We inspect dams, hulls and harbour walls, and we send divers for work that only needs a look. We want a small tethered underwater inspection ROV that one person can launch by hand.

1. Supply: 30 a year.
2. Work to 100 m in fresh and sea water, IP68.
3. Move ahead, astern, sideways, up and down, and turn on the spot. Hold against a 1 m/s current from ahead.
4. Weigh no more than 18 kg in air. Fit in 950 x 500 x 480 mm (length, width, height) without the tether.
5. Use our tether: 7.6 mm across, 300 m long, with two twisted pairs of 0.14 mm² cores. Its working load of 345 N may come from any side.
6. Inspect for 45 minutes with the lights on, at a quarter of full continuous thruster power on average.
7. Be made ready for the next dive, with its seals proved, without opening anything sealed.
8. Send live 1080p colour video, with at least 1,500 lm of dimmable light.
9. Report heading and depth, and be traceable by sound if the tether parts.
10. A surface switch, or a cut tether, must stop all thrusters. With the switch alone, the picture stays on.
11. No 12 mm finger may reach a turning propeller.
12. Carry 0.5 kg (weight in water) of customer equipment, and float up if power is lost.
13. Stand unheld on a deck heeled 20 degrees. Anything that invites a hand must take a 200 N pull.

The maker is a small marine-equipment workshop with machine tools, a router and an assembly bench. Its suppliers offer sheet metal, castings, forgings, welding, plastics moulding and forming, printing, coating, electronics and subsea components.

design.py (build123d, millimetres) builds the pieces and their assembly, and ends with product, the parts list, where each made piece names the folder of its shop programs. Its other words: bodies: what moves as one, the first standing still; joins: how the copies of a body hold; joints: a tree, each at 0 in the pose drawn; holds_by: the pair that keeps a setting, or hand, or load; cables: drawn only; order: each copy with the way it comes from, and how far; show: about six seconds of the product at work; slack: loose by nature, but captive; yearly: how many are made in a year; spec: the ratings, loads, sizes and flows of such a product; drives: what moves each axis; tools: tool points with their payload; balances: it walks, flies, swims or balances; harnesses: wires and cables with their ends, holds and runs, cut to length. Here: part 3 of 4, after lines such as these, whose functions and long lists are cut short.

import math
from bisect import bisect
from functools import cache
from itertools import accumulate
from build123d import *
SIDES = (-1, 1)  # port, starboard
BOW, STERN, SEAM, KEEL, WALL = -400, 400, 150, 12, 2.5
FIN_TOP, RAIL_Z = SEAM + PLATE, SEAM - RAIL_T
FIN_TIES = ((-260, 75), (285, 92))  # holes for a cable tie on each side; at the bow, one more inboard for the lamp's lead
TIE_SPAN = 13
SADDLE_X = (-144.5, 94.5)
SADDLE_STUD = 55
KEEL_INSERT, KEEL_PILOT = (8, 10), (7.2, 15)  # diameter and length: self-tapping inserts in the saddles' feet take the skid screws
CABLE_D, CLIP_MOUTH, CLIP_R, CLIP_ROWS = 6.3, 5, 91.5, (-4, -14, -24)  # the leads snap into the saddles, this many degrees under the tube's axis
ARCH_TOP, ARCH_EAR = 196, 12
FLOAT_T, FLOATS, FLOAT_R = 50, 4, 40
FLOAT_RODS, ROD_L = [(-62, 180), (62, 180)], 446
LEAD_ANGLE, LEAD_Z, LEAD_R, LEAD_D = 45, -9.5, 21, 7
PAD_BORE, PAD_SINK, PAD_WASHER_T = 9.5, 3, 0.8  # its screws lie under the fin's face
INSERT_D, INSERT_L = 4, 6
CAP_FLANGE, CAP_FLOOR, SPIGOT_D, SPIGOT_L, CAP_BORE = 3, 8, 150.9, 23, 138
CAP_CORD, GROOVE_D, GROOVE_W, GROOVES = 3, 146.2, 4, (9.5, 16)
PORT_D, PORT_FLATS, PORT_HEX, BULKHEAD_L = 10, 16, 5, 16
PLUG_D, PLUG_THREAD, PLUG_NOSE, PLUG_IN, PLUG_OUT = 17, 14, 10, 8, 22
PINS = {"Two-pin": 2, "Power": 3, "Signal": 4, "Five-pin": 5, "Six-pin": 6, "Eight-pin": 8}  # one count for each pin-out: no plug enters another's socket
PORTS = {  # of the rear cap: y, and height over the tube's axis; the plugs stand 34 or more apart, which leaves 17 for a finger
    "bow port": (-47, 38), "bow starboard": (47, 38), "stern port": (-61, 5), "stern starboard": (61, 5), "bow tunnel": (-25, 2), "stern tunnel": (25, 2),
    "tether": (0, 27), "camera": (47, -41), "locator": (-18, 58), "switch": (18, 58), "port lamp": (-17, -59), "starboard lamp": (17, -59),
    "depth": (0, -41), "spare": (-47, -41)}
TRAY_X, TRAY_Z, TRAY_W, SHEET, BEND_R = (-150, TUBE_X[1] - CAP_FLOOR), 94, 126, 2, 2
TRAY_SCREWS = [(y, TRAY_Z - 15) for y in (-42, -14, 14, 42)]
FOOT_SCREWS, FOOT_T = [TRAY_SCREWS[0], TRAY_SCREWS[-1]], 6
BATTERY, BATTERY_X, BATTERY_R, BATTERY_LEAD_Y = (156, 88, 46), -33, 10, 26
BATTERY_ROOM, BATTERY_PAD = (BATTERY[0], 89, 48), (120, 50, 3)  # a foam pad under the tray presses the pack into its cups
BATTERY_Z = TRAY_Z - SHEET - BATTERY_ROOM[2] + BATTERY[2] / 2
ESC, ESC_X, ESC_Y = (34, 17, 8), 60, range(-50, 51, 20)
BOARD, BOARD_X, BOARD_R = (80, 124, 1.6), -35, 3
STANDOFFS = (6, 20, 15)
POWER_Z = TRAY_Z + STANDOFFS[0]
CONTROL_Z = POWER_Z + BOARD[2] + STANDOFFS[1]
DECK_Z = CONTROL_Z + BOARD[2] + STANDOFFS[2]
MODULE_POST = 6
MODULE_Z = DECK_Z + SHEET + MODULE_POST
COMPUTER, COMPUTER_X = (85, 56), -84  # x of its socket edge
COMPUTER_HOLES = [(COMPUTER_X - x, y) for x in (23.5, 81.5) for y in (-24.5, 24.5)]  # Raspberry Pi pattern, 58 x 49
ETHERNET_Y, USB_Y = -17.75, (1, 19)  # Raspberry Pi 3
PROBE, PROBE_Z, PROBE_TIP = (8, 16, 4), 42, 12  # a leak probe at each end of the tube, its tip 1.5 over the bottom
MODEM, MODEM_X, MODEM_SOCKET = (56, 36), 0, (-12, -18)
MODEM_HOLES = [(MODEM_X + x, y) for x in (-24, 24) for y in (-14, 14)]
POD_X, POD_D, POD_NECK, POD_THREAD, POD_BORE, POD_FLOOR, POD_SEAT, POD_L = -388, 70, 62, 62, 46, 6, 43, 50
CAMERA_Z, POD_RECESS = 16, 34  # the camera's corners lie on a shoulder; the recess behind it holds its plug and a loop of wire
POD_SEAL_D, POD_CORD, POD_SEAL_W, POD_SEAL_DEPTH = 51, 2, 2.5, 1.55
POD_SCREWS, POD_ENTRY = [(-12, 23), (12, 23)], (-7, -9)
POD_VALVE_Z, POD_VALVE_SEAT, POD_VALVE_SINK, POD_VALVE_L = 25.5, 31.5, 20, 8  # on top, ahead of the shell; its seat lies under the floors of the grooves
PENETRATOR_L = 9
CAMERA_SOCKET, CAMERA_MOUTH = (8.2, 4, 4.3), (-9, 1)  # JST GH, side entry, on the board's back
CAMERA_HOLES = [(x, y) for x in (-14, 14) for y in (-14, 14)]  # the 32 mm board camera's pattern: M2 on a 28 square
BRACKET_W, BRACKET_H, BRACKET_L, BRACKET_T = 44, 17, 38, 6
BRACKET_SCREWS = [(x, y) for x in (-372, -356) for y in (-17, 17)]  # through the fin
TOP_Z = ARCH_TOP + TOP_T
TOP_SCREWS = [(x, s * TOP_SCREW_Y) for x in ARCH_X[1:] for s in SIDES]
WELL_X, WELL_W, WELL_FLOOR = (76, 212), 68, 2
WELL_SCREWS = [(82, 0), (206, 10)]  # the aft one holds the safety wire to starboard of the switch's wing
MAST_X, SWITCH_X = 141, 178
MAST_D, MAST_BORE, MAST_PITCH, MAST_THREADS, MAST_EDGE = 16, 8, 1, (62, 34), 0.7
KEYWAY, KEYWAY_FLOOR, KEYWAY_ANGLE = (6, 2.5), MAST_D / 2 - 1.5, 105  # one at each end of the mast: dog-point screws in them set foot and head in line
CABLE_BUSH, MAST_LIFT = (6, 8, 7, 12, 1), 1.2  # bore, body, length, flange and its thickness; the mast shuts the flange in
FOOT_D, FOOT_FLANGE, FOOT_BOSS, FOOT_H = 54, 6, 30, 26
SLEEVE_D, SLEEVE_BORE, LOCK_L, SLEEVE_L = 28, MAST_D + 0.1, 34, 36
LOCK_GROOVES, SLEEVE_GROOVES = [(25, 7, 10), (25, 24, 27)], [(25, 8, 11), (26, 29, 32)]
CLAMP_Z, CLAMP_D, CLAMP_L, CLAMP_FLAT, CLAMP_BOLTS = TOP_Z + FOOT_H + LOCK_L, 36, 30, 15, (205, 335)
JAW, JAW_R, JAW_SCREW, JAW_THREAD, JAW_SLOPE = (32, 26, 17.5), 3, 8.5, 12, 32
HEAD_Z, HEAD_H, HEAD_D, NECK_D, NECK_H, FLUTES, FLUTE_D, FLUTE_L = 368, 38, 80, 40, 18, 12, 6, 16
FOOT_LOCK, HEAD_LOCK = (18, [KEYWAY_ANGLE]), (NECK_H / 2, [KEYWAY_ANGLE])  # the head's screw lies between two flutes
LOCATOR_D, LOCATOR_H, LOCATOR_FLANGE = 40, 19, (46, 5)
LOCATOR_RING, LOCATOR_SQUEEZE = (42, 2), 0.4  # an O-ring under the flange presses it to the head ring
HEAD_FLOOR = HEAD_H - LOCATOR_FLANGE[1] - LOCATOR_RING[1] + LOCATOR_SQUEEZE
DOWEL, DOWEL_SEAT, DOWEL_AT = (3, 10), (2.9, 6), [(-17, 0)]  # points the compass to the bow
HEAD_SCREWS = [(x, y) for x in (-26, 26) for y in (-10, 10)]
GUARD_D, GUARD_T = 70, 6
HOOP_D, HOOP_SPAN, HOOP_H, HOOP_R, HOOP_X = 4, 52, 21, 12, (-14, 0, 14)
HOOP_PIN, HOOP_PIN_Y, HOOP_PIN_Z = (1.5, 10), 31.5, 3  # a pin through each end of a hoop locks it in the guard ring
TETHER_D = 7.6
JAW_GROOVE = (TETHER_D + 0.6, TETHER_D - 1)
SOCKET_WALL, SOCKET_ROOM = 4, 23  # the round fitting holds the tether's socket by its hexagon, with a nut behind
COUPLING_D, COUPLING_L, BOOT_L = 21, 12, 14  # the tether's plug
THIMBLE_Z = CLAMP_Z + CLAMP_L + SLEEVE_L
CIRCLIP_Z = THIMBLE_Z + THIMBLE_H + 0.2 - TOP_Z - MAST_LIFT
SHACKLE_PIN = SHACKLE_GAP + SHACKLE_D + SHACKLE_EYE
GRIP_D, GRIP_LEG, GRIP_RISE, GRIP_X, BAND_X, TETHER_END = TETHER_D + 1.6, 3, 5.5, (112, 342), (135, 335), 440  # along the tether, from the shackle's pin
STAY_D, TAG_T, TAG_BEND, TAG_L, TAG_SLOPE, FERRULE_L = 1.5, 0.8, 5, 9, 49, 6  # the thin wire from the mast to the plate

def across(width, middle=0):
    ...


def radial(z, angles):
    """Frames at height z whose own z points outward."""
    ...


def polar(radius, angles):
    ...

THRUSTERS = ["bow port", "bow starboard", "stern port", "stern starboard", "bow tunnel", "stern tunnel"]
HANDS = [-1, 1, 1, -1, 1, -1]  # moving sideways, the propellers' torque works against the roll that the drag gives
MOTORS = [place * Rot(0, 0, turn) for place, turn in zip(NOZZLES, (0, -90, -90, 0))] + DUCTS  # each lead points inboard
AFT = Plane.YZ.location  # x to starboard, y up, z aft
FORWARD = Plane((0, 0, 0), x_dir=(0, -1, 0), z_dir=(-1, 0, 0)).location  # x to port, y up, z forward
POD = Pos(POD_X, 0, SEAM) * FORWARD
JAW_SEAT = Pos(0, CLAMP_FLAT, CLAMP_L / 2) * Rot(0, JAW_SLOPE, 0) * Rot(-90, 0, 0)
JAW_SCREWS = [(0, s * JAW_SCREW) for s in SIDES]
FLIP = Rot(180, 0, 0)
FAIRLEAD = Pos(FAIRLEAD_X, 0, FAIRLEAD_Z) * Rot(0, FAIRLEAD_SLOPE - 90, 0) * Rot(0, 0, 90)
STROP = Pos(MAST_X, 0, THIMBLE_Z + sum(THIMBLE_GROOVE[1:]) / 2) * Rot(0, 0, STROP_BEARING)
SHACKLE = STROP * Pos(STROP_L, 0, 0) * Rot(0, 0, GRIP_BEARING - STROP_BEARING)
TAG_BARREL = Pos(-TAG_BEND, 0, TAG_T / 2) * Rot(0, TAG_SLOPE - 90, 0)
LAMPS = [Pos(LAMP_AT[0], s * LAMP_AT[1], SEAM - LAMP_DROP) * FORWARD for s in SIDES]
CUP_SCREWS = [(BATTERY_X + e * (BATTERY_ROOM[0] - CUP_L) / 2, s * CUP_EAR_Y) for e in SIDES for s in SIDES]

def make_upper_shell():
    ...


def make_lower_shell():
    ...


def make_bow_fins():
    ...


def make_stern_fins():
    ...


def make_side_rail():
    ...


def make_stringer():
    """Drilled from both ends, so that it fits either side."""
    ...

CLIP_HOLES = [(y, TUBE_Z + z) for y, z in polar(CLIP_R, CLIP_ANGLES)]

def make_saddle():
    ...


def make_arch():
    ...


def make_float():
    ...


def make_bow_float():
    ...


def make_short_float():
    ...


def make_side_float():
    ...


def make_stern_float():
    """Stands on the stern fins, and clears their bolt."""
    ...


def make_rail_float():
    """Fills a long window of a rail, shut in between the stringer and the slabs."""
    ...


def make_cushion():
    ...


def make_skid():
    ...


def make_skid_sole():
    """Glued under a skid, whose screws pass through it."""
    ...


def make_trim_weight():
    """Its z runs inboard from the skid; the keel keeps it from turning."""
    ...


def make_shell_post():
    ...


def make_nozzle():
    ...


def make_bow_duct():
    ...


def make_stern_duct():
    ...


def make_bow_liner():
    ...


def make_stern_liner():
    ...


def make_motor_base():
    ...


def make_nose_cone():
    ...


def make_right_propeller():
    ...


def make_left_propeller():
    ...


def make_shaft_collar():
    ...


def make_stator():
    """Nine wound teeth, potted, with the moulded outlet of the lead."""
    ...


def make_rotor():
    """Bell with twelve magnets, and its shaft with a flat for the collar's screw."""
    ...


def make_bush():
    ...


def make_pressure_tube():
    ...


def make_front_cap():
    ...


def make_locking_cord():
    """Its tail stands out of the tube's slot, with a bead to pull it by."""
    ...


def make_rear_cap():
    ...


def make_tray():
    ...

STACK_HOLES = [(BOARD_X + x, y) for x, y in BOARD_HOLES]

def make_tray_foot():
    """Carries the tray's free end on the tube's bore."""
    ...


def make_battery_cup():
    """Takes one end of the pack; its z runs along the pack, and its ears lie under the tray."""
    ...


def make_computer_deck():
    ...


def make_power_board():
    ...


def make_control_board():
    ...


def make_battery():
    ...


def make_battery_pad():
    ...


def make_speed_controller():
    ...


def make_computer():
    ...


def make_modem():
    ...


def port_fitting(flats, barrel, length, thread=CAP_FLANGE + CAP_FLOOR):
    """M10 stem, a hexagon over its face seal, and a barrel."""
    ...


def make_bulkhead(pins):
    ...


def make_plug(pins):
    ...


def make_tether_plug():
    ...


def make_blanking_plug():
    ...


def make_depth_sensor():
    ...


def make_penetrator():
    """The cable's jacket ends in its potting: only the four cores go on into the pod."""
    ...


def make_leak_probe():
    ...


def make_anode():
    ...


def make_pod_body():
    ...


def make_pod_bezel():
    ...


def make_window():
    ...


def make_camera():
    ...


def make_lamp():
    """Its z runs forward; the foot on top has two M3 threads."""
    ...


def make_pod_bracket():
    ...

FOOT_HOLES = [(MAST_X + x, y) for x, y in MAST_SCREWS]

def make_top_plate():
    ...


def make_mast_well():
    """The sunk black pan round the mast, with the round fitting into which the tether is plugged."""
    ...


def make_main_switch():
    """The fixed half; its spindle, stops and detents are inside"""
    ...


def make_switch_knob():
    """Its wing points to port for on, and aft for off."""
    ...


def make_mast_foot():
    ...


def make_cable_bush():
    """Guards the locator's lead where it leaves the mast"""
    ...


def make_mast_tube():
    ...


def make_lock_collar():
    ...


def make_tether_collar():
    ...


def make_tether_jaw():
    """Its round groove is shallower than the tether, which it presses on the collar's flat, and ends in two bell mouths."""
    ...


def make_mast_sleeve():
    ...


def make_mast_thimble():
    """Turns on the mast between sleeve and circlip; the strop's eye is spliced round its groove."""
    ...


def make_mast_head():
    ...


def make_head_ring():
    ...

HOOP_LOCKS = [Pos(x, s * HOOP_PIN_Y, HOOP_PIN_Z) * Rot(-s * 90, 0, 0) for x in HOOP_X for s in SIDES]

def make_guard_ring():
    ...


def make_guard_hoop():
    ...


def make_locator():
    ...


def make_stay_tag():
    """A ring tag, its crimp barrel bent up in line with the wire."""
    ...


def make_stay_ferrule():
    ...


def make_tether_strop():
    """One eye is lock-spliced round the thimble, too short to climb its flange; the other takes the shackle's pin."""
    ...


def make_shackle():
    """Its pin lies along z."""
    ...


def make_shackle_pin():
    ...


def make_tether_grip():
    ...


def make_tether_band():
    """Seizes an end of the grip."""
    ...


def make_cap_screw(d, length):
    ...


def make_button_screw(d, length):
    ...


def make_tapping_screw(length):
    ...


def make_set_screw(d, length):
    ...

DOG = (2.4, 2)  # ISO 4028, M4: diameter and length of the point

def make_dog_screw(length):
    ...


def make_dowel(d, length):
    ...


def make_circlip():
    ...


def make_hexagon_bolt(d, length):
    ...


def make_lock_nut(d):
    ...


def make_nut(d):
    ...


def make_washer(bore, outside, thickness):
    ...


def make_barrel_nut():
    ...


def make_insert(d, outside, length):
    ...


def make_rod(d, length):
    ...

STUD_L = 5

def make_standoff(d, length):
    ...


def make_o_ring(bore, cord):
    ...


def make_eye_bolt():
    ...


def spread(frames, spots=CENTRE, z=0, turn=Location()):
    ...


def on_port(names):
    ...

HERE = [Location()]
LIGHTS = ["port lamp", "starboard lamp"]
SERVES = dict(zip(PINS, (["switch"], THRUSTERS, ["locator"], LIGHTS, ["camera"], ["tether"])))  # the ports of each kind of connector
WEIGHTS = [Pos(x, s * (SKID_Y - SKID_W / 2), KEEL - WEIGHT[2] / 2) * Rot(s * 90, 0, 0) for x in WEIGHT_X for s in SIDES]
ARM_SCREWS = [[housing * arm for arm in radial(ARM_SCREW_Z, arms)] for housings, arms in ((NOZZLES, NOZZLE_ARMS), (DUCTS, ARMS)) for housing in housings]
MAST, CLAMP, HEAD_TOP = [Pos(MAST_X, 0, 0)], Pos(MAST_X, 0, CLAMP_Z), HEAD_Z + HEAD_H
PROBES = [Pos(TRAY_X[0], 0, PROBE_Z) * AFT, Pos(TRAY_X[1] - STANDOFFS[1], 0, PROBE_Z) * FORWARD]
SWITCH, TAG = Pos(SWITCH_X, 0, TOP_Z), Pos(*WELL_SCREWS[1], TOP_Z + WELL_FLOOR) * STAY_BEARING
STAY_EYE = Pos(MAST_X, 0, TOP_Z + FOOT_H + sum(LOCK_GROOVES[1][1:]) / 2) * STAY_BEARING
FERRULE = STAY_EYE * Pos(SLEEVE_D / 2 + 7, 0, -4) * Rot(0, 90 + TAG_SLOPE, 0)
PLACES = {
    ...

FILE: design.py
    "Tray screw": spread([AFT], TRAY_SCREWS, TRAY_X[1] - SHEET, FLIP) + spread([AFT], FOOT_SCREWS, TRAY_X[0] + SHEET),
    "Probe screw": spread(PROBES, z=PROBE[2]),
    "Battery": [Pos(BATTERY_X, 0, BATTERY_Z)],
    "Battery pad": [Pos(BATTERY_X, 0, BATTERY_Z + BATTERY[2] / 2)],
    "Battery cup": [Pos(x, 0, TRAY_Z - SHEET) * way for x, way in zip(across(BATTERY_ROOM[0], BATTERY_X), (AFT, FORWARD))],
    "Cup screw": spread(HERE, CUP_SCREWS, TRAY_Z),
    "Speed controller": [Pos(ESC_X, y, TRAY_Z) for y in ESC_Y],
    "Short standoff": spread(HERE, STACK_HOLES, TRAY_Z),
    "Stack nut": spread(HERE, STACK_HOLES, TRAY_Z - SHEET, FLIP),
    "Power board": [Pos(BOARD_X, 0, POWER_Z)],
    "Long standoff": spread(HERE, STACK_HOLES, POWER_Z + BOARD[2]) + spread(PROBES[1:], z=-STANDOFFS[1]),
    "Control board": [Pos(BOARD_X, 0, CONTROL_Z)],
    "Middle standoff": spread(HERE, STACK_HOLES, CONTROL_Z + BOARD[2]),
    "Computer deck": spread(HERE, z=DECK_Z),
    "Short screw": spread(HERE, STACK_HOLES, DECK_Z + SHEET),
    "Module standoff": spread(HERE, COMPUTER_HOLES + MODEM_HOLES, DECK_Z + SHEET),
    "Module nut": spread(HERE, COMPUTER_HOLES + MODEM_HOLES, DECK_Z, FLIP),
    "Computer": [Pos(COMPUTER_X, 0, MODULE_Z)],
    "Modem": [Pos(MODEM_X, 0, MODULE_Z) * Rot(0, 0, 180)],
    "Module screw": spread(HERE, COMPUTER_HOLES + MODEM_HOLES, MODULE_Z + 1.6),
    "Pod body": [POD],
    "Pod bezel": [POD],
    "Pod seal": spread([POD], z=POD_SEAT - POD_SEAL_DEPTH + POD_CORD / 2),
    "Window": spread([POD], z=POD_SEAT),
    "Camera": spread([POD], z=CAMERA_Z),
    "Camera screw": spread([POD], CAMERA_HOLES, CAMERA_Z + 1.6),
    "Lamp": LAMPS,
    "Penetrator": spread([POD], [POD_ENTRY], 0, FLIP),
    "Pod valve": spread([POD * spot for spot in radial(POD_VALVE_Z, [90])], z=POD_VALVE_SEAT),
    "Pod bracket": [Pos(POD_X, 0, FIN_TOP)],
    "Pod screw": spread([POD], POD_SCREWS, -BRACKET_T, FLIP),
    "Bracket screw": spread(HERE, BRACKET_SCREWS, FIN_TOP + BRACKET_T),
    "Bracket washer": spread(HERE, BRACKET_SCREWS, SEAM, FLIP),
    "Small washer": spread(HERE, FOOT_HOLES, ARCH_TOP, FLIP) + spread([CLAMP * JAW_SEAT], JAW_SCREWS, JAW[2]),
    "Small lock nut": spread(HERE, BRACKET_SCREWS, SEAM - 1, FLIP) + spread(HERE, FOOT_HOLES, ARCH_TOP - 0.8, FLIP),
    "Top plate": spread(HERE, z=ARCH_TOP),
    "Cable bush": spread(MAST, z=TOP_Z),
    "Mast well": spread(HERE, z=TOP_Z),
    "Well screw": spread(HERE, WELL_SCREWS[:1], TOP_Z + WELL_FLOOR) + spread([TAG], z=TAG_T),
    "Stay tag": [TAG],
    "Stay ferrule": [FERRULE],
    "Tether socket": [FAIRLEAD],
    "Socket nut": spread([FAIRLEAD], z=-SOCKET_WALL, turn=FLIP),
    "Tether plug": spread([FAIRLEAD], z=BULKHEAD_L),
    "Plate screw": spread(HERE, TOP_SCREWS, TOP_Z + 1.6),
    "Main switch": [SWITCH],
    "Switch knob": [SWITCH],
    "Mast foot": spread(MAST, z=TOP_Z),
    "Foot screw": spread(HERE, FOOT_HOLES, TOP_Z + FOOT_FLANGE),
    "Mast tube": spread(MAST, z=TOP_Z + MAST_LIFT),
    "Foot set screw": spread([Pos(MAST_X, 0, TOP_Z) * spot for spot in radial(*FOOT_LOCK)], z=KEYWAY_FLOOR + 8),
    "Lock collar": spread(MAST, z=TOP_Z + FOOT_H),
    "Tether collar": [CLAMP],
    "Clamp bolt": spread([CLAMP * spot for spot in radial(CLAMP_L / 2, CLAMP_BOLTS)], z=MAST_D / 2 + 12),
    "Tether jaw": [CLAMP * JAW_SEAT],
    "Jaw screw": spread([CLAMP * JAW_SEAT], JAW_SCREWS, JAW[2] + 0.8),
    "Mast sleeve": spread([CLAMP], z=CLAMP_L),
    "Sleeve screw": spread([CLAMP * spot for spot in radial(CLAMP_L + SLEEVE_L / 2, [270])], z=MAST_D / 2 + 6),
    "Mast thimble": spread(MAST, z=THIMBLE_Z),
    "Mast circlip": spread(MAST, z=TOP_Z + MAST_LIFT + CIRCLIP_Z),
    "Mast head": spread(MAST, z=HEAD_Z),
    "Neck screw": spread([Pos(MAST_X, 0, HEAD_Z) * spot for spot in radial(*HEAD_LOCK)], z=KEYWAY_FLOOR + 12),
    "Locator dowel": spread(MAST, DOWEL_AT, HEAD_Z + HEAD_FLOOR - DOWEL_SEAT[1]),
    "Locator ring": spread(MAST, z=HEAD_Z + HEAD_FLOOR + (LOCATOR_RING[1] - LOCATOR_SQUEEZE) / 2),
    "Locator": spread(MAST, z=HEAD_TOP),
    "Head ring": spread(MAST, z=HEAD_TOP),
    "Guard ring": spread(MAST, z=HEAD_TOP + SHEET),
    "Head screw": spread(MAST, HEAD_SCREWS, HEAD_TOP + SHEET + GUARD_T - 2),
    "Guard hoop": spread(MAST, [(x, 0) for x in HOOP_X], HEAD_TOP + SHEET + 1),
    "Hoop pin": spread([Pos(MAST_X, 0, HEAD_TOP + SHEET) * lock for lock in HOOP_LOCKS], z=-HOOP_PIN[1]),
    "Tether strop": [STROP],
    "Shackle": [SHACKLE],
    "Shackle pin": spread([SHACKLE], z=SHACKLE_PIN / 2),
    "Tether grip": [SHACKLE],
    "Tether band": [SHACKLE * Pos(x, 0, GRIP_RISE) * Rot(0, 90, 0) for x in BAND_X],
}


def copies(name, piece):
    return [place * piece for place in PLACES[name]]


if __name__ == "__main__":
    assembly = Compound(children=[
        *copies("Upper shell", make_upper_shell()),  # Upper shell
        *copies("Lower shell", make_lower_shell()),  # Lower shell
        *copies("Bow fins", make_bow_fins()),  # Bow fins
        *copies("Stern fins", make_stern_fins()),  # Stern fins
        *copies("Side rail", make_side_rail()),  # Side rail
        *copies("Stringer", make_stringer()),  # Stringer
        *copies("Saddle", make_saddle()),  # Saddle
        *copies("Arch", make_arch()),  # Arch
        *copies("Float", make_float()),  # Float
        *copies("Bow float", make_bow_float()),  # Bow float
        *copies("Short float", make_short_float()),  # Short float
        *copies("Side float", make_side_float()),  # Side float
        *copies("Stern float", make_stern_float()),  # Stern float
        *copies("Rail float", make_rail_float()),  # Rail float
        *copies("Cushion", make_cushion()),  # Cushion
        *copies("Skid", make_skid()),  # Skid
        *copies("Skid sole", make_skid_sole()),  # Skid sole
        *copies("Trim weight", make_trim_weight()),  # Trim weight
        *copies("Shell post", make_shell_post()),  # Shell post
        *copies("Shell screw", make_button_screw(4, 12)),  # Shell screw
        *copies("Tail screw", make_tapping_screw(9.5)),  # Tail screw
        *copies("Post screw", make_cap_screw(4, 20)),  # Post screw
        *copies("Rail bolt", make_cap_screw(5, 40)),  # Rail bolt
        *copies("Arch bolt", make_hexagon_bolt(5, 40)),  # Arch bolt
        *copies("Saddle stud", make_rod(5, SADDLE_STUD)),  # Saddle stud
        *copies("Stud nut", make_nut(5)),  # Stud nut
        *copies("Key screw", make_tapping_screw(13)),  # Key screw
        *copies("Washer", make_washer(5.3, 10, 1)),  # Washer
        *copies("Lock nut", make_lock_nut(5)),  # Lock nut
        *copies("Barrel nut", make_barrel_nut()),  # Barrel nut
        *copies("Float rod", make_rod(5, ROD_L)),  # Float rod
        *copies("Large washer", make_washer(6.4, 18, 1.6)),  # Large washer
        *copies("Keel insert", make_insert(5, *KEEL_INSERT)),  # Keel insert
        *copies("Skid screw", make_cap_screw(5, 20)),  # Skid screw
        *copies("Keel screw", make_cap_screw(5, 20)),  # Keel screw
        *copies("Weight screw", make_button_screw(5, 25)),  # Weight screw
        *copies("Eye bolt", make_eye_bolt()),  # Eye bolt
        *copies("Eye nut", make_lock_nut(6)),  # Eye nut
        *copies("Nozzle", make_nozzle()),  # Nozzle
        *copies("Bow duct", make_bow_duct()),  # Bow duct
        *copies("Stern duct", make_stern_duct()),  # Stern duct
        *copies("Bow liner", make_bow_liner()),  # Bow liner
        *copies("Stern liner", make_stern_liner()),  # Stern liner
        *copies("Motor base", make_motor_base()),  # Motor base
        *copies("Bush", make_bush()),  # Bush
        *copies("Stator", make_stator()),  # Stator
        *copies("Rotor", make_rotor()),  # Rotor
        *copies("Shaft collar", make_shaft_collar()),  # Shaft collar
        *copies("Collar screw", make_set_screw(3, 4)),  # Collar screw
        *copies("Right propeller", make_right_propeller()),  # Right propeller
        *copies("Left propeller", make_left_propeller()),  # Left propeller
        *copies("Propeller screw", make_button_screw(3, 6)),  # Propeller screw
        *copies("Nose cone", make_nose_cone()),  # Nose cone
        *copies("Nose screw", make_tapping_screw(13)),  # Nose screw
        *copies("Arm screw", make_tapping_screw(9.5)),  # Arm screw
        *copies("Insert", make_insert(3, INSERT_D, INSERT_L)),  # Insert
        *copies("Pad washer", make_washer(3.2, 9, PAD_WASHER_T)),  # Pad washer
        *copies("Pad screw", make_button_screw(3, 16)),  # Pad screw
        *copies("Duct screw", make_cap_screw(3, 20)),  # Duct screw
        *copies("Pressure tube", make_pressure_tube()),  # Pressure tube
        *copies("Front cap", make_front_cap()),  # Front cap
        *copies("Rear cap", make_rear_cap()),  # Rear cap
        *copies("Cap seal", make_o_ring(GROOVE_D, CAP_CORD)),  # Cap seal
        *copies("Cap screw", make_button_screw(3, 10)),  # Cap screw
        *copies("Locking cord", make_locking_cord()),  # Locking cord
        *copies("Two-pin bulkhead", make_bulkhead(PINS["Two-pin"])),  # Two-pin bulkhead
        *copies("Power bulkhead", make_bulkhead(PINS["Power"])),  # Power bulkhead
        *copies("Signal bulkhead", make_bulkhead(PINS["Signal"])),  # Signal bulkhead
        *copies("Five-pin bulkhead", make_bulkhead(PINS["Five-pin"])),  # Five-pin bulkhead
        *copies("Six-pin bulkhead", make_bulkhead(PINS["Six-pin"])),  # Six-pin bulkhead
        *copies("Eight-pin bulkhead", make_bulkhead(PINS["Eight-pin"])),  # Eight-pin bulkhead
        *copies("Two-pin plug", make_plug(PINS["Two-pin"])),  # Two-pin plug
        *copies("Power plug", make_plug(PINS["Power"])),  # Power plug
        *copies("Signal plug", make_plug(PINS["Signal"])),  # Signal plug
        *copies("Five-pin plug", make_plug(PINS["Five-pin"])),  # Five-pin plug
        *copies("Six-pin plug", make_plug(PINS["Six-pin"])),  # Six-pin plug
        *copies("Eight-pin plug", make_plug(PINS["Eight-pin"])),  # Eight-pin plug
        *copies("Blanking plug", make_blanking_plug()),  # Blanking plug
        *copies("Depth sensor", make_depth_sensor()),  # Depth sensor
        *copies("Vent plug", port_fitting(PORT_FLATS, 18, 14)),  # Vent plug
        *copies("Anode", make_anode()),  # Anode
        *copies("Anode screw", make_cap_screw(4, 12)),  # Anode screw
        *copies("Tray", make_tray()),  # Tray

        *copies("Tray foot", make_tray_foot()),  # Tray foot
        *copies("Leak probe", make_leak_probe()),  # Leak probe
        *copies("Tray screw", make_cap_screw(3, 8)),  # Tray screw
        *copies("Probe screw", make_button_screw(3, 8)),  # Probe screw
        *copies("Battery", make_battery()),  # Battery
        *copies("Battery pad", make_battery_pad()),  # Battery pad
        *copies("Battery cup", make_battery_cup()),  # Battery cup
        *copies("Cup screw", make_button_screw(3, 8)),  # Cup screw
        *copies("Speed controller", make_speed_controller()),  # Speed controller
        *copies("Short standoff", make_standoff(3, STANDOFFS[0])),  # Short standoff
        *copies("Stack nut", make_nut(3)),  # Stack nut
        *copies("Power board", make_power_board()),  # Power board
        *copies("Long standoff", make_standoff(3, STANDOFFS[1])),  # Long standoff
        *copies("Control board", make_control_board()),  # Control board
        *copies("Middle standoff", make_standoff(3, STANDOFFS[2])),  # Middle standoff
        *copies("Computer deck", make_computer_deck()),  # Computer deck
        *copies("Short screw", make_cap_screw(3, 6)),  # Short screw
        *copies("Module standoff", make_standoff(2.5, MODULE_POST)),  # Module standoff
        *copies("Module nut", make_nut(2.5)),  # Module nut
        *copies("Computer", make_computer()),  # Computer
        *copies("Modem", make_modem()),  # Modem
        *copies("Module screw", make_cap_screw(2.5, 6)),  # Module screw
        *copies("Pod body", make_pod_body()),  # Pod body
        *copies("Pod bezel", make_pod_bezel()),  # Pod bezel
        *copies("Pod seal", make_o_ring(POD_SEAL_D - POD_CORD, POD_CORD)),  # Pod seal
        *copies("Window", make_window()),  # Window
        *copies("Camera", make_camera()),  # Camera
        *copies("Camera screw", make_cap_screw(2, 6)),  # Camera screw
        *copies("Lamp", make_lamp()),  # Lamp
        *copies("Penetrator", make_penetrator()),  # Penetrator
        *copies("Pod valve", port_fitting(PORT_FLATS, 18, 14, POD_VALVE_L)),  # Pod valve
        *copies("Pod bracket", make_pod_bracket()),  # Pod bracket
        *copies("Pod screw", make_cap_screw(4, 12)),  # Pod screw
        *copies("Bracket screw", make_cap_screw(4, 25)),  # Bracket screw
        *copies("Bracket washer", make_washer(4.3, 12, 1)),  # Bracket washer
        *copies("Small washer", make_washer(4.3, 9, 0.8)),  # Small washer
        *copies("Small lock nut", make_lock_nut(4)),  # Small lock nut
        *copies("Top plate", make_top_plate()),  # Top plate
        *copies("Cable bush", make_cable_bush()),  # Cable bush
        *copies("Mast well", make_mast_well()),  # Mast well
        *copies("Well screw", make_button_screw(3, 8)),  # Well screw
        *copies("Plate screw", make_button_screw(6, 20)),  # Plate screw
        *copies("Stay tag", make_stay_tag()),  # Stay tag
        *copies("Stay ferrule", make_stay_ferrule()),  # Stay ferrule
        *copies("Tether socket", make_bulkhead(PINS["Eight-pin"])),  # Tether socket
        *copies("Socket nut", make_nut(PORT_D)),  # Socket nut
        *copies("Tether plug", make_tether_plug()),  # Tether plug
        *copies("Main switch", make_main_switch()),  # Main switch
        *copies("Switch knob", make_switch_knob()),  # Switch knob
        *copies("Mast foot", make_mast_foot()),  # Mast foot
        *copies("Foot screw", make_cap_screw(4, 20)),  # Foot screw
        *copies("Mast tube", make_mast_tube()),  # Mast tube
        *copies("Foot set screw", make_dog_screw(8)),  # Foot set screw
        *copies("Lock collar", make_lock_collar()),  # Lock collar
        *copies("Tether collar", make_tether_collar()),  # Tether collar
        *copies("Clamp bolt", make_hexagon_bolt(8, 12)),  # Clamp bolt
        *copies("Tether jaw", make_tether_jaw()),  # Tether jaw
        *copies("Jaw screw", make_cap_screw(4, 25)),  # Jaw screw
        *copies("Mast sleeve", make_mast_sleeve()),  # Mast sleeve
        *copies("Sleeve screw", make_set_screw(4, 6)),  # Sleeve screw
        *copies("Mast thimble", make_mast_thimble()),  # Mast thimble
        *copies("Mast circlip", make_circlip()),  # Mast circlip
        *copies("Mast head", make_mast_head()),  # Mast head
        *copies("Neck screw", make_dog_screw(12)),  # Neck screw
        *copies("Locator dowel", make_dowel(*DOWEL)),  # Locator dowel
        *copies("Locator ring", make_o_ring(*LOCATOR_RING)),  # Locator ring
        *copies("Locator", make_locator()),  # Locator
        *copies("Head ring", make_head_ring()),  # Head ring
        *copies("Guard ring", make_guard_ring()),  # Guard ring
        *copies("Head screw", make_tapping_screw(13)),  # Head screw
        *copies("Guard hoop", make_guard_hoop()),  # Guard hoop
        *copies("Hoop pin", make_dowel(*HOOP_PIN)),  # Hoop pin
        *copies("Tether strop", make_tether_strop()),  # Tether strop
        *copies("Shackle", make_shackle()),  # Shackle
        *copies("Shackle pin", make_shackle_pin()),  # Shackle pin
        *copies("Tether grip", make_tether_grip()),  # Tether grip
        *copies("Tether band", make_tether_band()),  # Tether band
    ])


# ---------------------------------------------------------------- wiring
# Rails: BUS1 and BUS2, 14.8 V, from the battery's two leads, each through a 40 A fuse, a shunt and a solid-state disconnect to three speed controllers;
#   the controller holds each to 30 A, and to 45 A for 5 s. A speed controller draws 9.2 A at rated torque and 22 A at peak, through a 25 A fuse of its own.
#   Each bus has one side's two corner thrusters and one tunnel: 3 x 9.2 = 27.6 A without end, or 2 x 22 = 44 A in a burst.
#   The pack gives 100 A and trips at 150 A: more than the limits (45 + 45 + 3 = 93 A) and the fuses (40 + 40 + 5 = 85 A) let through.
#   AUX, 14.8 V 3 A: from ahead of these, through a 5 A fuse and the main switch. It feeds VLAMP (2 A fuse: two lamps), VAUX (1 A: modem, locator),
#   VLOAD (1 A: a payload, by the spare port) and +5V (2 A: computer, camera). +3V3: microcontroller, inertial unit, barometer, depth sensor.
#   The compass is in the locator on the mast head, about 300 from the motor currents.
#   Charging, 16.8 V 5 A: the charger is plugged in on deck, in the tether's place. Pins 5 to 8 of that socket lead to the pack's diode-blocked charging socket;
#   the tether uses pins 1 to 4. The housing is left at 0.7 bar absolute, and its barometer proves the seals before each dive.
# Motors: speed controller, MR60 pigtail, 25 A bulkhead, motor lead in water; 12.3 A rms a phase rated, 20.5 at peak; no brakes or encoders (back-EMF).
# The surface unit and the firmware (current limit, stop after one second without data) are left out
# Stop: the surface sends 20 mA through its stop switch and the tether's second pair into an optocoupler. BUS1 and BUS2 are on only while over 6 mA
#   arrive and the controller is armed, so a cut, a short or water stops the thrusters. Camera, lamps, modem and locator stay on.
def point(frame, x=0, y=0, z=0):
    return [round(v, 3) for v in (frame * Pos(x, y, z)).position]


def heading(frame, way=(0, 0, 1)):
    return [round(v, 6) + 0.0 for v in (frame * Pos(*way)).position - frame.position]


TO_STERN, TO_BOW, ABEAM, ABOVE, BELOW = (1, 0, 0), (-1, 0, 0), (0, 1, 0), (0, 0, 1), (0, 0, -1)
LINK_NETS = ["AUX", "AUX", "GND", "GND", "AMPS2", "AMPS1", "RUN"]
MODEM_NETS, USB_NETS = ["VAUX", "GND", "LINE_A", "LINE_B"], ["+5V", "D-", "D+", "GND"]
REAR_SOCKETS = {  # of the control board: reference, y, nets
    "port lamp": ("J7", -40, ["VLAMP", "GND", "DIM"]), "tether": ("J8", -20, ["LINE_A", "LINE_B", "STOP_A", "STOP_B"]),
    "locator": ("J9", 0, ["VAUX", "GND", "HEAD_TX", "HEAD_RX"]), "switch": ("J10", 20, ["AUX", "ON"]), "starboard lamp": ("J11", 40, ["VLAMP", "GND", "DIM"])}
FRONT_SOCKETS = {
    "link": ("J12", 0, LINK_NETS), "computer": ("J13", 46, ["+5V", "GND", "TX", "RX"]), "depth": ("J14", -42, ["+3V3", "SCL", "SDA", "GND"]),
    "front probe": ("J15", -16, ["LEAK", "GND"]), "rear probe": ("J16", 35, ["LEAK", "GND"]), "payload": ("J17", 22, ["VLOAD", "GND", "LOAD_TX", "LOAD_RX"])}
COLOURS = {**dict.fromkeys(("+5V", "+3V3", "AUX", "VLAMP", "CHARGE"), "red"), **dict.fromkeys(("SCL", "TX", "HEAD_TX", "D+"), "green"),
           "VAUX": "orange", "ON": "orange", "GND": "black", "LINE_A": "blue", "RUN": "yellow", "DIM": "yellow", "STOP_A": "brown", "STOP_B": "grey"}
TETHER_NETS, CHARGE_NETS, CHARGE_AMPS = REAR_SOCKETS["tether"][2], ["GND", "CHARGE"], 5
PHASES, PHASE_AMPS, SUPPLY_AMPS, BUS_AMPS, AUX_AMPS, LAMP_AMPS = {"U": "blue", "V": "green", "W": "white"}, 12.3, 9.2, 30, 3, 0.7
LEADS_AFTER = "Lock nut-18"  # the wet leads are laid once floats and mast are on
CUT = {  # free lengths of each harness, in the order of its runs
    **{f"{name} {lead}": [length] for name in THRUSTERS for lead, length in (("supply", 24), ("signal", 54))},
    **{f"{name} phases": [length] for name, length in zip(THRUSTERS, (66, 66, 46, 46, 46, 46))},
    "battery lead 1": [75], "battery lead 2": [75], "locator pigtail": [135], "tether pigtail": [125], "charge pigtail": [195], "switch pigtail": [125],
    "port lamp pigtail": [190], "starboard lamp pigtail": [190], "depth pigtail": [195, 165], "rear probe pigtail": [200, 165], "front probe pigtail": [130],
    "board link": [55], "computer supply": [70], "modem lead": [46], "ethernet": [190], "camera pigtail": [170], "camera adapter": [70], "camera tail": [66],
    "bow port lead": [86, 130, 242, 215], "bow starboard lead": [86, 130, 242, 215], "stern port lead": [105, 145], "stern starboard lead": [105, 145],
    "bow tunnel lead": [214, 242, 240], "stern tunnel lead": [158], "port lamp lead": [90, 155, 242, 230], "starboard lamp lead": [90, 155, 242, 230],
    "camera lead": [278, 242, 250], "locator lead": [420], "switch lead": [180], "deck lead": [200], "tether": [100, 226, 480, 99],
}


def end(copy, kind, at, out, **more):
    return {"on": copy, "by": kind, "at": list(at), "out": list(out), **more}


def on_board(board, reference):
    return {"board": f"{board} board-1", "ref": reference, "keyed": "numbered sleeve"}


def kind_at(port):
    return next((kind for kind, names in SERVES.items() if port in names), None)


def connector(name, half):
    """The copy of the "bulkhead" or the "plug" at a port."""
    kind = kind_at(name)
    return f"{kind} {half}-{SERVES[kind].index(name) + 1}" if kind else "Depth sensor-1"


def round_plug(kind, socket, plug, seat, length, **more):
    return end(socket, f"M12 {'power ' * (kind == 'Power')}{PINS[kind]}", point(seat, z=BULKHEAD_L + length), heading(seat), drawn=plug, amps=contact_amps(kind), **more)


def contact_amps(kind):
    return 25 if kind == "Power" else 5


def wet_plug(name):
    """After threading, the lead is soldered into its plug and the jacket potted there; like plugs have like pin-outs."""
    return round_plug(kind_at(name), connector(name, "bulkhead"), connector(name, "plug"), on_port([name])[0], PLUG_OUT,
                      keyed="pin count; a numbered sleeve among like units", fitted_in_place=True)


def pigtail(name, rise=0):
    return end(connector(name, "bulkhead"), "lead", point(on_port([name])[0], 0, rise, -CAP_FLANGE - CAP_FLOOR), TO_BOW, row=ABEAM)


def harness(name, after, first, last, way=(), holds=None, cover=None, **content):
    """One run from the first end to the last; way lists its holds by name, and the points that the fitter leads it through."""
    lengths = iter(CUT[name])
    via = ["a", next(lengths)]
    for stop in way:
        via += [stop, next(lengths)] if isinstance(stop, str) else [list(stop)]
    run = {"via": via + ["b"], **({"cover": cover} if cover else {})}
    return {"name": name, "after": after, "ends": {"a": first, "b": last}, "holds": holds or {}, "runs": [run], **content}


def loose_wires(nets, size="AWG26", amps=0.2):
    return [[net, f"a.{pin}", f"b.{pin}", f"{size} silicone {COLOURS.get(net, 'white')}", amps] for pin, net in enumerate(nets, 1)]


def cable(kind, d, nets, amps):
    cores = [[net, str(pin), str(pin), {**COLOURS, **PHASES}.get(net, "white"), amps] for pin, net in enumerate(nets, 1)]
    return [{"kind": kind, "d": d, "from": "a", "to": "b", "cores": cores}]


def saddle_clips(side, row):
    y, z = CLIP_HOLES[row]
    return {f"saddle {k + 1}": {"by": f"Saddle-{k + 1}", "at": [x, side * y, z], "along": TO_STERN} for k, x in enumerate(SADDLE_X)}


def fin_tie(fins, side, inboard=0):
    x, y = FIN_TIES[fins]
    return {"fin": {"tie": ("Bow fins-1", "Stern fins-1")[fins], "at": [x, side * (y - inboard), SEAM - 3.5], "along": [0, -side, 0] if fins else TO_STERN}}


def motor_lead(k):
    """The leads from the bow pass outside the bay of the front cap."""
    s, outlet = SIDES[k % 2], MOTORS[k] * radial(LEAD_Z, [LEAD_ANGLE])[0]
    if k < 2:
        way = [(-284, s * 96, 145), "fin", (-232, s * 77, 132), (-208, s * 88, 112), "saddle 1", "saddle 2", (190, s * 96, 96), (222, s * 72, 116), (200, s * 49, 140)]
        holds = {**fin_tie(0, s), **saddle_clips(s, 0)}
    elif k < 4:
        way, holds = [(288, s * 138, 145), "fin", (276, s * 60, 134), (240, s * 50, 112)], fin_tie(1, s)
    elif k == 4:
        way = [(-255, 0, 137), (-233, -24, 124), (-224, -74, 96), (-196, -89, 84), "saddle 1", "saddle 2", (195, -90, 76), (232, -58, 82), (205, -27, 103)]
        holds = saddle_clips(s, 1)
    else:
        way, holds = [(290, 3, 135), (240, 22, 110)], {}
    return harness(f"{THRUSTERS[k]} lead", LEADS_AFTER, end(f"Stator-{k + 1}", "lead", point(outlet, z=LEAD_R), heading(outlet)), wet_plug(THRUSTERS[k]),
                   way, holds, cables=cable("3x1.5 PUR cable", CABLE_D, PHASES, PHASE_AMPS))


def controller_leads(k, name):
    copy, y, (front, rear), middle = f"Speed controller-{k + 1}", ESC_Y[k], across(ESC[0], ESC_X), TRAY_Z + ESC[2] / 2
    return [
        harness(f"{name} phases", "Speed controller-1", pigtail(name),
                end(copy, "MR60", (rear, y, middle), TO_STERN, row=ABEAM, keyed="numbered sleeve", fitted_in_place=True),
                wires=[[net, f"a.{pin}", f"b.{pin}", f"AWG14 PTFE {colour}", PHASE_AMPS] for pin, (net, colour) in enumerate(PHASES.items(), 1)]),
        harness(f"{name} supply", "Speed controller-1", end(copy, "lead", (front, y, middle), TO_BOW, row=(0, -1, 0)), on_board("Power", f"J{k + 1}"),
                wires=[["GND", "a.1", "b.1", "AWG14 silicone black", SUPPLY_AMPS], [f"ESC{k + 1}", "a.2", "b.2", "AWG14 silicone red", SUPPLY_AMPS]]),
        harness(f"{name} signal", "Middle standoff-1", end(copy, "lead", (front + 3, y, TRAY_Z + ESC[2]), ABOVE, row=ABEAM), on_board("Control", f"J{k + 1}"),
                cover="twisted", wires=loose_wires([f"PWM{k + 1}", "GND"], amps=0.01))]


def signal_pigtail(name, size="AWG26", amps=0.2, way=(), rise=0):
    reference, y, nets = REAR_SOCKETS[name]
    return harness(f"{name} pigtail", "Middle standoff-1", pigtail(name, rise), on_board("Control", reference), [*way, (36, y, CONTROL_Z + 6)], cover="twisted",
                   wires=loose_wires(nets, size, amps))


def beside_tray(x, s):
    """The gap between the tray's edge and the tube."""
    return x, s * (TRAY_W / 2 + 5), TRAY_Z


def under_tray(name, first, s, way):
    """From the foot of the rear cap along the battery, and up through the tray."""
    reference, y, nets = FRONT_SOCKETS[name]
    return harness(f"{name} pigtail", "Middle standoff-1", first, on_board("Control", reference),
                   [*way, (30, s * 53, 78), "tape", (-98, s * 53, 78), (-120, s * 39, TRAY_Z), (-110, s * 39, 120)],
                   {"tape": {"by": "tape", "on": "Tray-1", "at": [-43, s * 49, TRAY_Z - SHEET - 2], "along": TO_BOW}}, "twisted", wires=loose_wires(nets, amps=0.01))


def battery_lead(k, s):
    y = s * BATTERY_LEAD_Y
    return harness(f"battery lead {k}", "Long standoff-1", end("Battery-1", "lead", (BATTERY_X - BATTERY[0] / 2, y, BATTERY_Z), TO_BOW, row=ABEAM),
                   on_board("Power", f"J{k + 6}"), [(-128, y, 88)],
                   wires=[["GND", "a.1", "b.1", "AWG10 silicone black", BUS_AMPS], ["VBAT", "a.2", "b.2", "AWG10 silicone red", BUS_AMPS]])


def probe_end(k):
    return end(f"Leak probe-{k + 1}", "lead", point(PROBES[k], 0, PROBE[1] - PROBE_TIP, PROBE[2] / 2), ABOVE, row=ABEAM)


def lamp_lead(k, name):
    s = SIDES[k]
    return harness(f"{name} lead", LEADS_AFTER, end(f"Lamp-{k + 1}", "lead", point(LAMPS[k]), TO_STERN), wet_plug(name),
                   ["fin", (-230, s * 70, 122), (-212, s * 84, 80), (-185, s * 85, 67), "saddle 1", "saddle 2", (190, s * 80, 62), (222, s * 50, 52), (198, s * 19, 45)],
                   {**fin_tie(0, s, TIE_SPAN), **saddle_clips(s, 2)}, cables=cable("3x0.34 PUR cable", CABLE_D, REAR_SOCKETS[name][2], LAMP_AMPS))


SOCKET_Z = MODULE_Z + 8.3
CAMERA_PAIR = {"by": "JST SM 4", "at": (18, 29, SOCKET_Z), "row": ABEAM}
JAW_GRIP = CLAMP * JAW_SEAT * Pos(0, 0, JAW_GROOVE[1] / 2)
TETHER_CREST = [(-138, -144, 346), (-66, -123, 376), (15, -104, 406), (66, -77, 406), (88, -34, 370), (100, 8, 320)]  # slack for a pull from any side
HARNESSES = [
    *(battery_lead(k, s) for k, s in enumerate(SIDES, 1)),
    # In the bulkhead's potting, each of these two wires is joined to two pins.
    harness("charge pigtail", "Cup screw-1", pigtail("tether", -2),
            end("Battery-1", "XT30", (BATTERY_X + BATTERY[0] / 2, BATTERY_LEAD_Y, 60), TO_STERN, row=ABEAM, fitted_in_place=True),
            [(100, 10, 130), (80, 50, 122), beside_tray(88, 1), (90, 50, 66)], wires=loose_wires(CHARGE_NETS, "AWG18", CHARGE_AMPS)),
    *(lead for k, name in enumerate(sorted(THRUSTERS, key=PORTS.get)) for lead in controller_leads(k, name)),
    signal_pigtail("locator"), signal_pigtail("tether", rise=2), signal_pigtail("switch", "AWG20", AUX_AMPS),
    *(signal_pigtail(name, amps=LAMP_AMPS, way=[(100, s * 26, 48), (70, s * 56, 70), beside_tray(55, s)]) for name, s in zip(LIGHTS, SIDES)),
    under_tray("depth", pigtail("depth"), -1, [(105, -12, 63), (70, -46, 76)]), under_tray("rear probe", probe_end(1), 1, [(100, 8, 68), (70, 46, 76)]),
    harness("front probe pigtail", "Middle standoff-1", probe_end(0), on_board("Control", "J15"), [(-138, -6, 66), (-128, -13, TRAY_Z), (-110, -16, 122)],
            cover="twisted", wires=loose_wires(FRONT_SOCKETS["front probe"][2], amps=0.01)),
    harness("board link", "Middle standoff-1", on_board("Power", "J9"), on_board("Control", "J12"), [(-98, 0, 115)], wires=loose_wires(LINK_NETS, "AWG22", AUX_AMPS / 2)),
    harness("computer supply", "Module screw-1", end("Computer-1", "JST PH 4", (COMPUTER_X - 38, COMPUTER[1] / 2, MODULE_Z + 4.6), ABEAM, row=TO_STERN),
            on_board("Control", "J13"), [(-118, 48, 138)], wires=loose_wires(FRONT_SOCKETS["computer"][2], "AWG24", 1.3)),
    harness("modem lead", "Module screw-1", end("Modem-1", "JST GH 4", (MODEM_X - MODEM[0] / 2, 0, MODULE_Z + 3.8), TO_BOW, row=ABEAM), on_board("Control", "J18"),
            [(-46, -8, 147)], cover="twisted", wires=loose_wires(MODEM_NETS)),
    harness("ethernet", "Module screw-1", end("Computer-1", "RJ45", (COMPUTER_X, ETHERNET_Y, SOCKET_Z), TO_STERN, row=ABEAM),
            end("Modem-1", "RJ45", (MODEM_X + MODEM[0] / 2, 0, SOCKET_Z), TO_STERN, row=ABEAM), [(-10, -32, SOCKET_Z), (50, -40, 150), (72, -20, 148)],
            cables=[{"kind": "Cat6", "d": 3.6, "from": "a", "to": "b", "amps": 0.05}]),
    harness("camera pigtail", "Module screw-1", pigtail("camera"), {**CAMERA_PAIR, "out": TO_STERN, "mates": "camera adapter.a", "fitted_in_place": True},
            [(95, 53, 68), beside_tray(76, 1), (66, 52, 138)], cables=cable("4x0.14 screened cable, twisted pairs", 3.5, USB_NETS, 0.25)),
    harness("camera adapter", "Module screw-1", {**CAMERA_PAIR, "out": TO_BOW, "mates": "camera pigtail.b"},
            end("Computer-1", "USB-A", (COMPUTER_X, USB_Y[1], MODULE_Z + 12), TO_STERN, row=ABEAM), cables=cable("USB cable", 3.5, USB_NETS, 0.25)),
    *map(motor_lead, range(6)), *(lamp_lead(k, name) for k, name in enumerate(LIGHTS)),
    # The tail lies in a loop behind the camera, and is long enough to be plugged and unplugged outside the pod's mouth.
    harness("camera tail", "Penetrator-1", end("Penetrator-1", "lead", point(POD, *POD_ENTRY, POD_FLOOR), TO_BOW, row=ABOVE),
            end("Camera-1", "JST GH 4", point(POD, *CAMERA_MOUTH, CAMERA_Z - CAMERA_SOCKET[2] / 2), ABOVE, row=ABEAM),
            [point(POD, x, y, (POD_FLOOR + CAMERA_Z) / 2) for x, y in polar(POD_RECESS / 2 - 3.5, (-60, 0, 60, 110))], cover="twisted",
            wires=loose_wires(USB_NETS, "AWG28", 0.25)),
    harness("camera lead", LEADS_AFTER, end("Penetrator-1", "lead", point(POD, *POD_ENTRY, -PENETRATOR_L), TO_STERN), wet_plug("camera"),
            [(-358, 16, 134), (-340, 36, 120), (-300, 53, 110), (-215, 88, 92), "saddle 1", "saddle 2", (195, 96, 84), (235, 72, 76), (215, 44, 66)],
            saddle_clips(1, 1), cables=cable("USB cable", CABLE_D, USB_NETS, 0.25)),
    # These three have slack for floats and mast to be lifted until a hand reaches their plugs from above.
    harness("locator lead", LEADS_AFTER, end("Locator-1", "lead", (MAST_X, 0, HEAD_TOP - LOCATOR_FLANGE[1]), BELOW), wet_plug("locator"),
            [(MAST_X, 0, ARCH_TOP), (160, -6, 177), (200, -10, 175), (240, -20, 174), (238, -38, 160), (205, -24, 160)],
            cables=cable("4x0.14 PUR cable", 4, REAR_SOCKETS["locator"][2], 0.1)),
    harness("switch lead", LEADS_AFTER, end("Main switch-1", "lead", (SWITCH_X, 0, ARCH_TOP - 3), BELOW), wet_plug("switch"),
            [(186, 4, 164), (215, 12, 138), (240, 20, 150), (222, 22, 170)], cables=cable("2x0.5 PUR cable", 5, REAR_SOCKETS["switch"][2], AUX_AMPS)),
    harness("deck lead", LEADS_AFTER, end("Tether socket-1", "lead", point(FAIRLEAD, z=-CAP_FLANGE - CAP_FLOOR), heading(FAIRLEAD, BELOW)), wet_plug("tether"),
            [(270, -4, 176), (264, -9, 134), (232, -8, 112), (200, -1, 127)],
            cables=cable("8x0.34 PUR cable, twisted pairs", 6.8, TETHER_NETS + 2 * CHARGE_NETS, CHARGE_AMPS / 2)),
    harness("tether", "Tether grip-1", {"by": "open", "at": point(SHACKLE, TETHER_END, 0, GRIP_RISE), "out": heading(SHACKLE, TO_BOW), "body": "strop"},
            round_plug("Eight-pin", "Tether socket-1", "Tether plug-1", FAIRLEAD, BOOT_L), ["grip 2", "grip 1", *TETHER_CREST, "jaw"],
            {**{f"grip {k + 1}": {"by": "Tether grip-1", "at": point(SHACKLE, x - 2 * SIDES[k], 0, GRIP_RISE), "along": heading(SHACKLE, TO_BOW)}
                for k, x in enumerate(GRIP_X)},
             "jaw": {"by": "Tether jaw-1", "at": point(JAW_GRIP), "along": heading(JAW_GRIP, TO_STERN), "after": "Jaw screw-1"}},
            cables=cable("4x0.14 PUR tether cable, twisted pairs and aramid", TETHER_D, TETHER_NETS, 0.1))]


def stay_wire():
    """A stainless safety wire ties the mast to the top plate: a crimped eye in the lock collar's upper groove, and a tag under the aft well screw."""
    turns = [STAY_EYE * Rot(0, 0, angle) for angle in range(60, 301, 60)]
    eye = [["hull", point(turn, (LOCK_GROOVES[1][0] + STAY_D) / 2), heading(turn, ABEAM)] for turn in turns]
    tail = [["hull", point(FERRULE, 0, STAY_D / 2, z), heading(FERRULE, BELOW)] for z in (FERRULE_L, 0)]
    standing = [["hull", point(FERRULE, 0, -STAY_D / 2, z), heading(FERRULE)] for z in (0, FERRULE_L)]
    tag = [["hull", point(TAG * TAG_BARREL, z=z), heading(TAG * TAG_BARREL, BELOW)] for z in (TAG_L, TAG_L / 2)]
    return {"d": STAY_D, "finish": "stainless steel", "through": tail + eye + standing + tag}


# ---------------------------------------------------------------- order of assembly
def put(name, numbers=None, way=(0, 0, 1), travel=40):
    """Steps that bring these copies in along their own "way"; copies that come from one side share a step."""
    steps = {}
    for k in numbers or range(1, len(PLACES[name]) + 1):
        steps.setdefault(tuple(heading(PLACES[name][k - 1], way)), []).append(f"{name}-{k}")
    return [{"put": names, "from": list(side), "travel": travel} for side, names in steps.items()]


def group(name, steps, side, travel):
    return [{"group": name, "steps": steps}, {"put": [f"@{name}"], "from": list(side), "travel": travel}]


def share(k, count):
    """The numbers of thruster k's copies of a piece that it has count of."""
    return range(k * count + 1, (k + 1) * count + 1)


def propeller(k):
    return "Right propeller" if HANDS[k] > 0 else "Left propeller", HANDS[:k + 1].count(HANDS[k])


def thruster_steps(k):
    one, (screw, number), first = [k + 1], propeller(k), sum(map(len, ARM_SCREWS[:k])) + 1
    housing = put("Nozzle", one, travel=70) if k < 4 else put(("Bow duct", "Stern duct")[k - 4], travel=70)
    return [*put("Motor base", one), *put("Bush", share(k, 2)), {"put": [f"Stator-{k + 1}", f"Rotor-{k + 1}"], "from": heading(MOTORS[k]), "travel": 60},
            *put("Shaft collar", one, BELOW), *put("Collar screw", one), *put(screw, [number]), *put("Propeller screw", share(k, 2)),
            *put("Nose cone", one), *put("Nose screw", share(k, 2)), *housing, *put("Arm screw", range(first, first + len(ARM_SCREWS[k]))), *put("Insert", share(k, 4))]


def saddle_steps(k):
    return [*put("Saddle", [k + 1]), *put("Keel insert", share(k, 2)), *put("Barrel nut", share(k, 2), travel=20), *put("Saddle stud", share(k, 2))]


BATTERY_STEPS = [*put("Battery"), *put("Battery pad"), *put("Battery cup", way=BELOW, travel=30), *put("Insert", range(25, 29))]
DECK_STEPS = [*put("Computer deck"), *put("Module standoff"), *put("Module nut")]
RACK_STEPS = [
    *put("Rear cap"), *put("Cap seal", [3, 4]), *put("Depth sensor"), *(step for kind in PINS for step in put(f"{kind} bulkhead")),
    *put("Blanking plug"), *put("Anode", [1]), *put("Anode screw", [1]),
    *put("Long standoff", [5]), *put("Leak probe", [2]), *put("Probe screw", [2]),
    *put("Tray", way=(-1, 0, 0)), *put("Tray foot", way=BELOW), *put("Tray screw"), *put("Leak probe", [1]), *put("Probe screw", [1]),
    *put("Short standoff"), *put("Stack nut"), *group("battery", BATTERY_STEPS, BELOW, 40), *put("Cup screw"),
    *put("Power board"), *put("Long standoff", range(1, 5)), *put("Speed controller"), *put("Control board"), *put("Middle standoff"),
    *group("deck", DECK_STEPS, ABOVE, 40), *put("Short screw"), *put("Computer"), *put("Modem"), *put("Module screw"),
    *put("Pressure tube", way=BELOW, travel=330), *put("Cap screw"), *put("Cushion", way=(0, -1, 0))]
# With only the upper shell off, the front cap comes out the same way: battery plugs, leak probe and seals are then at hand.
FRONT_CAP_STEPS = [{"group": "front cap", "steps": [*put("Front cap"), *put("Cap seal", [1, 2]), *put("Vent plug")]},
                   {"put": ["@front cap"], "path": [[-SPIGOT_L - 4, 0, 0], [0, 0, 200]]}, {"put": ["Locking cord-1"], "in_place": "threaded"}]
POD_STEPS = [*put("Pod body"), *put("Penetrator"), *put("Pod valve"), *put("Camera"), *put("Camera screw"),
             *put("Pod seal"), *put("Window"), *put("Pod bezel"), *put("Pod bracket", way=(1, 0, 0)), *put("Pod screw")]
ON_THE_RODS = [["Arch-1"], *([f"Float-{k + 1}"] for k in range(FLOATS)), ["Short float-1", "Short float-2"], ["Arch-2"],
               ["Side float-1", "Side float-2"], ["Side float-3", "Side float-4"], ["Arch-3"], ["Stern float-1", "Stern float-2"]]
FLOAT_STEPS = [*put("Bow float"), *put("Float rod", travel=60), *({"put": names, "from": list(TO_STERN), "travel": ROD_L} for names in ON_THE_RODS),
               *put("Large washer", range(1, 5)), *put("Lock nut", range(9, 13))]
WELL_STEPS = [*put("Mast well"), *put("Tether socket"), *put("Socket nut")]
MAST_STEPS = [*put("Top plate"), *put("Cable bush"), {"put": ["Main switch-1", "Switch knob-1"], "from": list(ABOVE), "travel": 40},
              *group("well", WELL_STEPS, ABOVE, 40), *put("Stay tag"), *put("Well screw"), *put("Anode", [2]), *put("Anode screw", [2]),
              *put("Mast foot"), *put("Foot screw"), *put("Small washer", range(1, 5)), *put("Small lock nut", range(5, 9)),
              *group("mast tube", [*put("Mast tube"), *put("Lock collar", way=BELOW, travel=70)], ABOVE, 40), *put("Foot set screw"), *put("Stay ferrule", way=ABEAM),
              *put("Tether collar", travel=150), *put("Clamp bolt"), *put("Mast sleeve", travel=120), *put("Sleeve screw"), *put("Mast thimble", travel=80),
              *put("Mast circlip", travel=80), *put("Mast head"), *put("Neck screw"), *put("Locator dowel"), *put("Locator ring"), *put("Locator"),
              *put("Head ring"), *put("Guard ring"), *put("Head screw"), *put("Guard hoop"), *put("Hoop pin")]
# Floats, arches and mast go on and come off as one, by six nuts from above.
TOP_STEPS = [*FLOAT_STEPS, *group("mast", MAST_STEPS, ABOVE, 40), *put("Large washer", range(5, 9)), *put("Plate screw")]
TETHER_STEPS = [{"put": ["Tether strop-1"], "in_place": "tied"}, *put("Shackle", way=TO_STERN), *put("Shackle pin"), *put("Tether plug", travel=20),
                {"put": ["Tether grip-1"], "in_place": "threaded"}, {"put": ["Tether band-1", "Tether band-2"], "in_place": "tied"},
                *put("Tether jaw"), *put("Small washer", [5, 6]), *put("Jaw screw")]
KEEL_STEPS = [*put("Lower shell"), *put("Skid"), *put("Skid sole"), *put("Keel screw"), *put("Washer", range(25, 29)), *put("Lock nut", range(19, 23))]
# Screws, plain nuts and standoffs in metal take medium threadlocker; seals and anodised threads are greased; wet stainless in aluminium takes barrier paste.
ORDER = [
    *saddle_steps(0), *put("Stringer", way=BELOW, travel=50), *put("Stud nut", [1, 2]),
    *group("rear saddle", [*saddle_steps(1), *put("Key screw")], BELOW, 70), *put("Stud nut", [3, 4]),
    *put("Washer", [23, 24]), *put("Arch bolt"), *put("Stud nut", [5, 6]),
    *put("Side rail", [1], BELOW), *put("Side rail", [2]), *put("Rail float"), *put("Stern fins"), *put("Eye bolt"), *put("Eye nut"), *put("Bow fins"),
    *put("Washer", range(1, 9)), *put("Rail bolt"), *put("Washer", range(15, 23)), *put("Lock nut", range(1, 9)), *put("Shell post"), *put("Post screw"),
    *group("camera pod", POD_STEPS, (-1, 0, 0), 50), *put("Bracket screw"), *put("Bracket washer"), *put("Small lock nut", range(1, 5)),
    *[step for k, name in enumerate(THRUSTERS) for step in group(f"{name} thruster", thruster_steps(k), BELOW, 60)],
    *put("Lamp", way=(0, -1, 0)), *put("Pad washer"), *put("Pad screw"), *put("Bow liner"), *put("Stern liner"), *put("Duct screw"),
    *group("pressure housing", RACK_STEPS, ABOVE, 200), *group("floats and mast", TOP_STEPS, ABOVE, 70), *put("Washer", range(9, 15)), *put("Lock nut", range(13, 19)),
    {"put": [connector(name, "plug") for names in SERVES.values() for name in names], "path": [[40, 0, 0], [0, 0, -200]]}, *FRONT_CAP_STEPS,
    *put("Upper shell", travel=300), *put("Shell screw"), *put("Tail screw"), *group("keel", KEEL_STEPS, BELOW, 160), *put("Skid screw"),
    {"put": [f"Trim weight-{k + 1}" for k in range(len(WEIGHTS))], "from": list(BELOW), "travel": 20}, *put("Weight screw"), *TETHER_STEPS]


# ---------------------------------------------------------------- pieces
def thread(d, start, end, pitch=None, male=False):
    return {"male": male, "d": d, "pitch": pitch or {2: 0.4, 2.5: 0.45, 3: 0.5, 4: 0.7, 5: 0.8, 6: 1, 10: 1.5}[d], "from": list(start), "to": list(end)}


def axial(d, low, high, pitch=None, male=False):
    return thread(d, (0, 0, low), (0, 0, high), pitch, male)


def made(material, finish, *names, **more):
    return {name: {"folder": name.lower().replace(" ", "_"), "material": material, "finish": finish, **more} for name in names}


def bought(what, material, finish, grams=None, **more):
    return {"bought": what, "material": material, "finish": finish, **({"grams": grams} if grams else {}), **more}


def a4(what, **more):
    return bought(what, STAINLESS, "stainless steel", **more)


def standoff(d, length):
    return bought(f"hexagon standoff M{d} x {length}, male-female", "aluminium", "aluminium", threads=[axial(d, 0, -STUD_L, male=True), axial(d, length, length - STUD_L)])


def dog_screw(length):
    return a4(f"set screw with dog point, ISO 4028, M4 x {length}", threads=[axial(4, 0, DOG[1] - length, male=True)])


def rating(kind):
    return f"{PINS[kind]}-pin {contact_amps(kind)} A, keyed, 60 bar"


def subsea_socket(kind, tail):
    return a4(f"dry-mate subsea bulkhead connector {rating(kind)}, M10 stem with face seal and {tail}", grams=16 if kind == "Power" else 15,
              threads=[*PORT_THREAD, axial(PLUG_THREAD, BULKHEAD_L, BULKHEAD_L - PLUG_IN - 2, 1, True)])


def subsea_plug(kind, back, finish="black plastic"):
    return bought(f"dry-mate subsea cable plug {rating(kind)}, with O-ring, locking sleeve and {back}", "acetal (POM)", finish, 8 if kind == "Power" else 7,
                  threads=[axial(PLUG_THREAD, -PLUG_IN, 0, 1)])


ALUMINIUM, STAINLESS, BLACK, ANODISED = "aluminium 6061-T6", "stainless steel 316", "#16181d plastic", "black anodised"
MOTOR = "flooded brushless outrunner motor kit 3013, 470 KV, 16 V 350 W, potted stator, coated magnets"
ROTARY_SWITCH = "subsea rotary switch 24 V 5 A, two detented positions, M10, with knob and potted lead"
D_SHACKLE = "D shackle 4 mm with screw pin, working load 1.5 kN"
PORT_THREAD = [axial(PORT_D, 0, -CAP_FLANGE - CAP_FLOOR, male=True)]
PIECES = {
    **made("ASA", "#f2d000 plastic", "Upper shell", "Lower shell"),
    **made("HDPE", BLACK, "Bow fins", "Stern fins", "Side rail", "Saddle"),
    # The foam is rigid closed-cell polyurethane of 200 kg/m3 for 100 m
    **made("foam", "#d9c39a plastic", "Float", "Bow float", "Short float", "Side float", "Stern float", "Rail float"),
    **made("PA12", BLACK, "Nozzle", "Bow duct", "Stern duct", "Bow liner", "Stern liner", "Motor base", "Nose cone", "Right propeller", "Left propeller",
           "Battery cup", "Mast well", "Tether jaw"),
    **made("acetal (POM)", BLACK, "Arch", "Shell post", "Tray foot", "Mast thimble"),
    **made("acetal (POM)", BLACK, "Mast head", threads=[axial(MAST_D, 0, HEAD_FLOOR, MAST_PITCH)]),
    **made(ALUMINIUM, ANODISED, "Pressure tube", "Front cap", "Rear cap", "Top plate", "Pod bracket", "Stringer"),
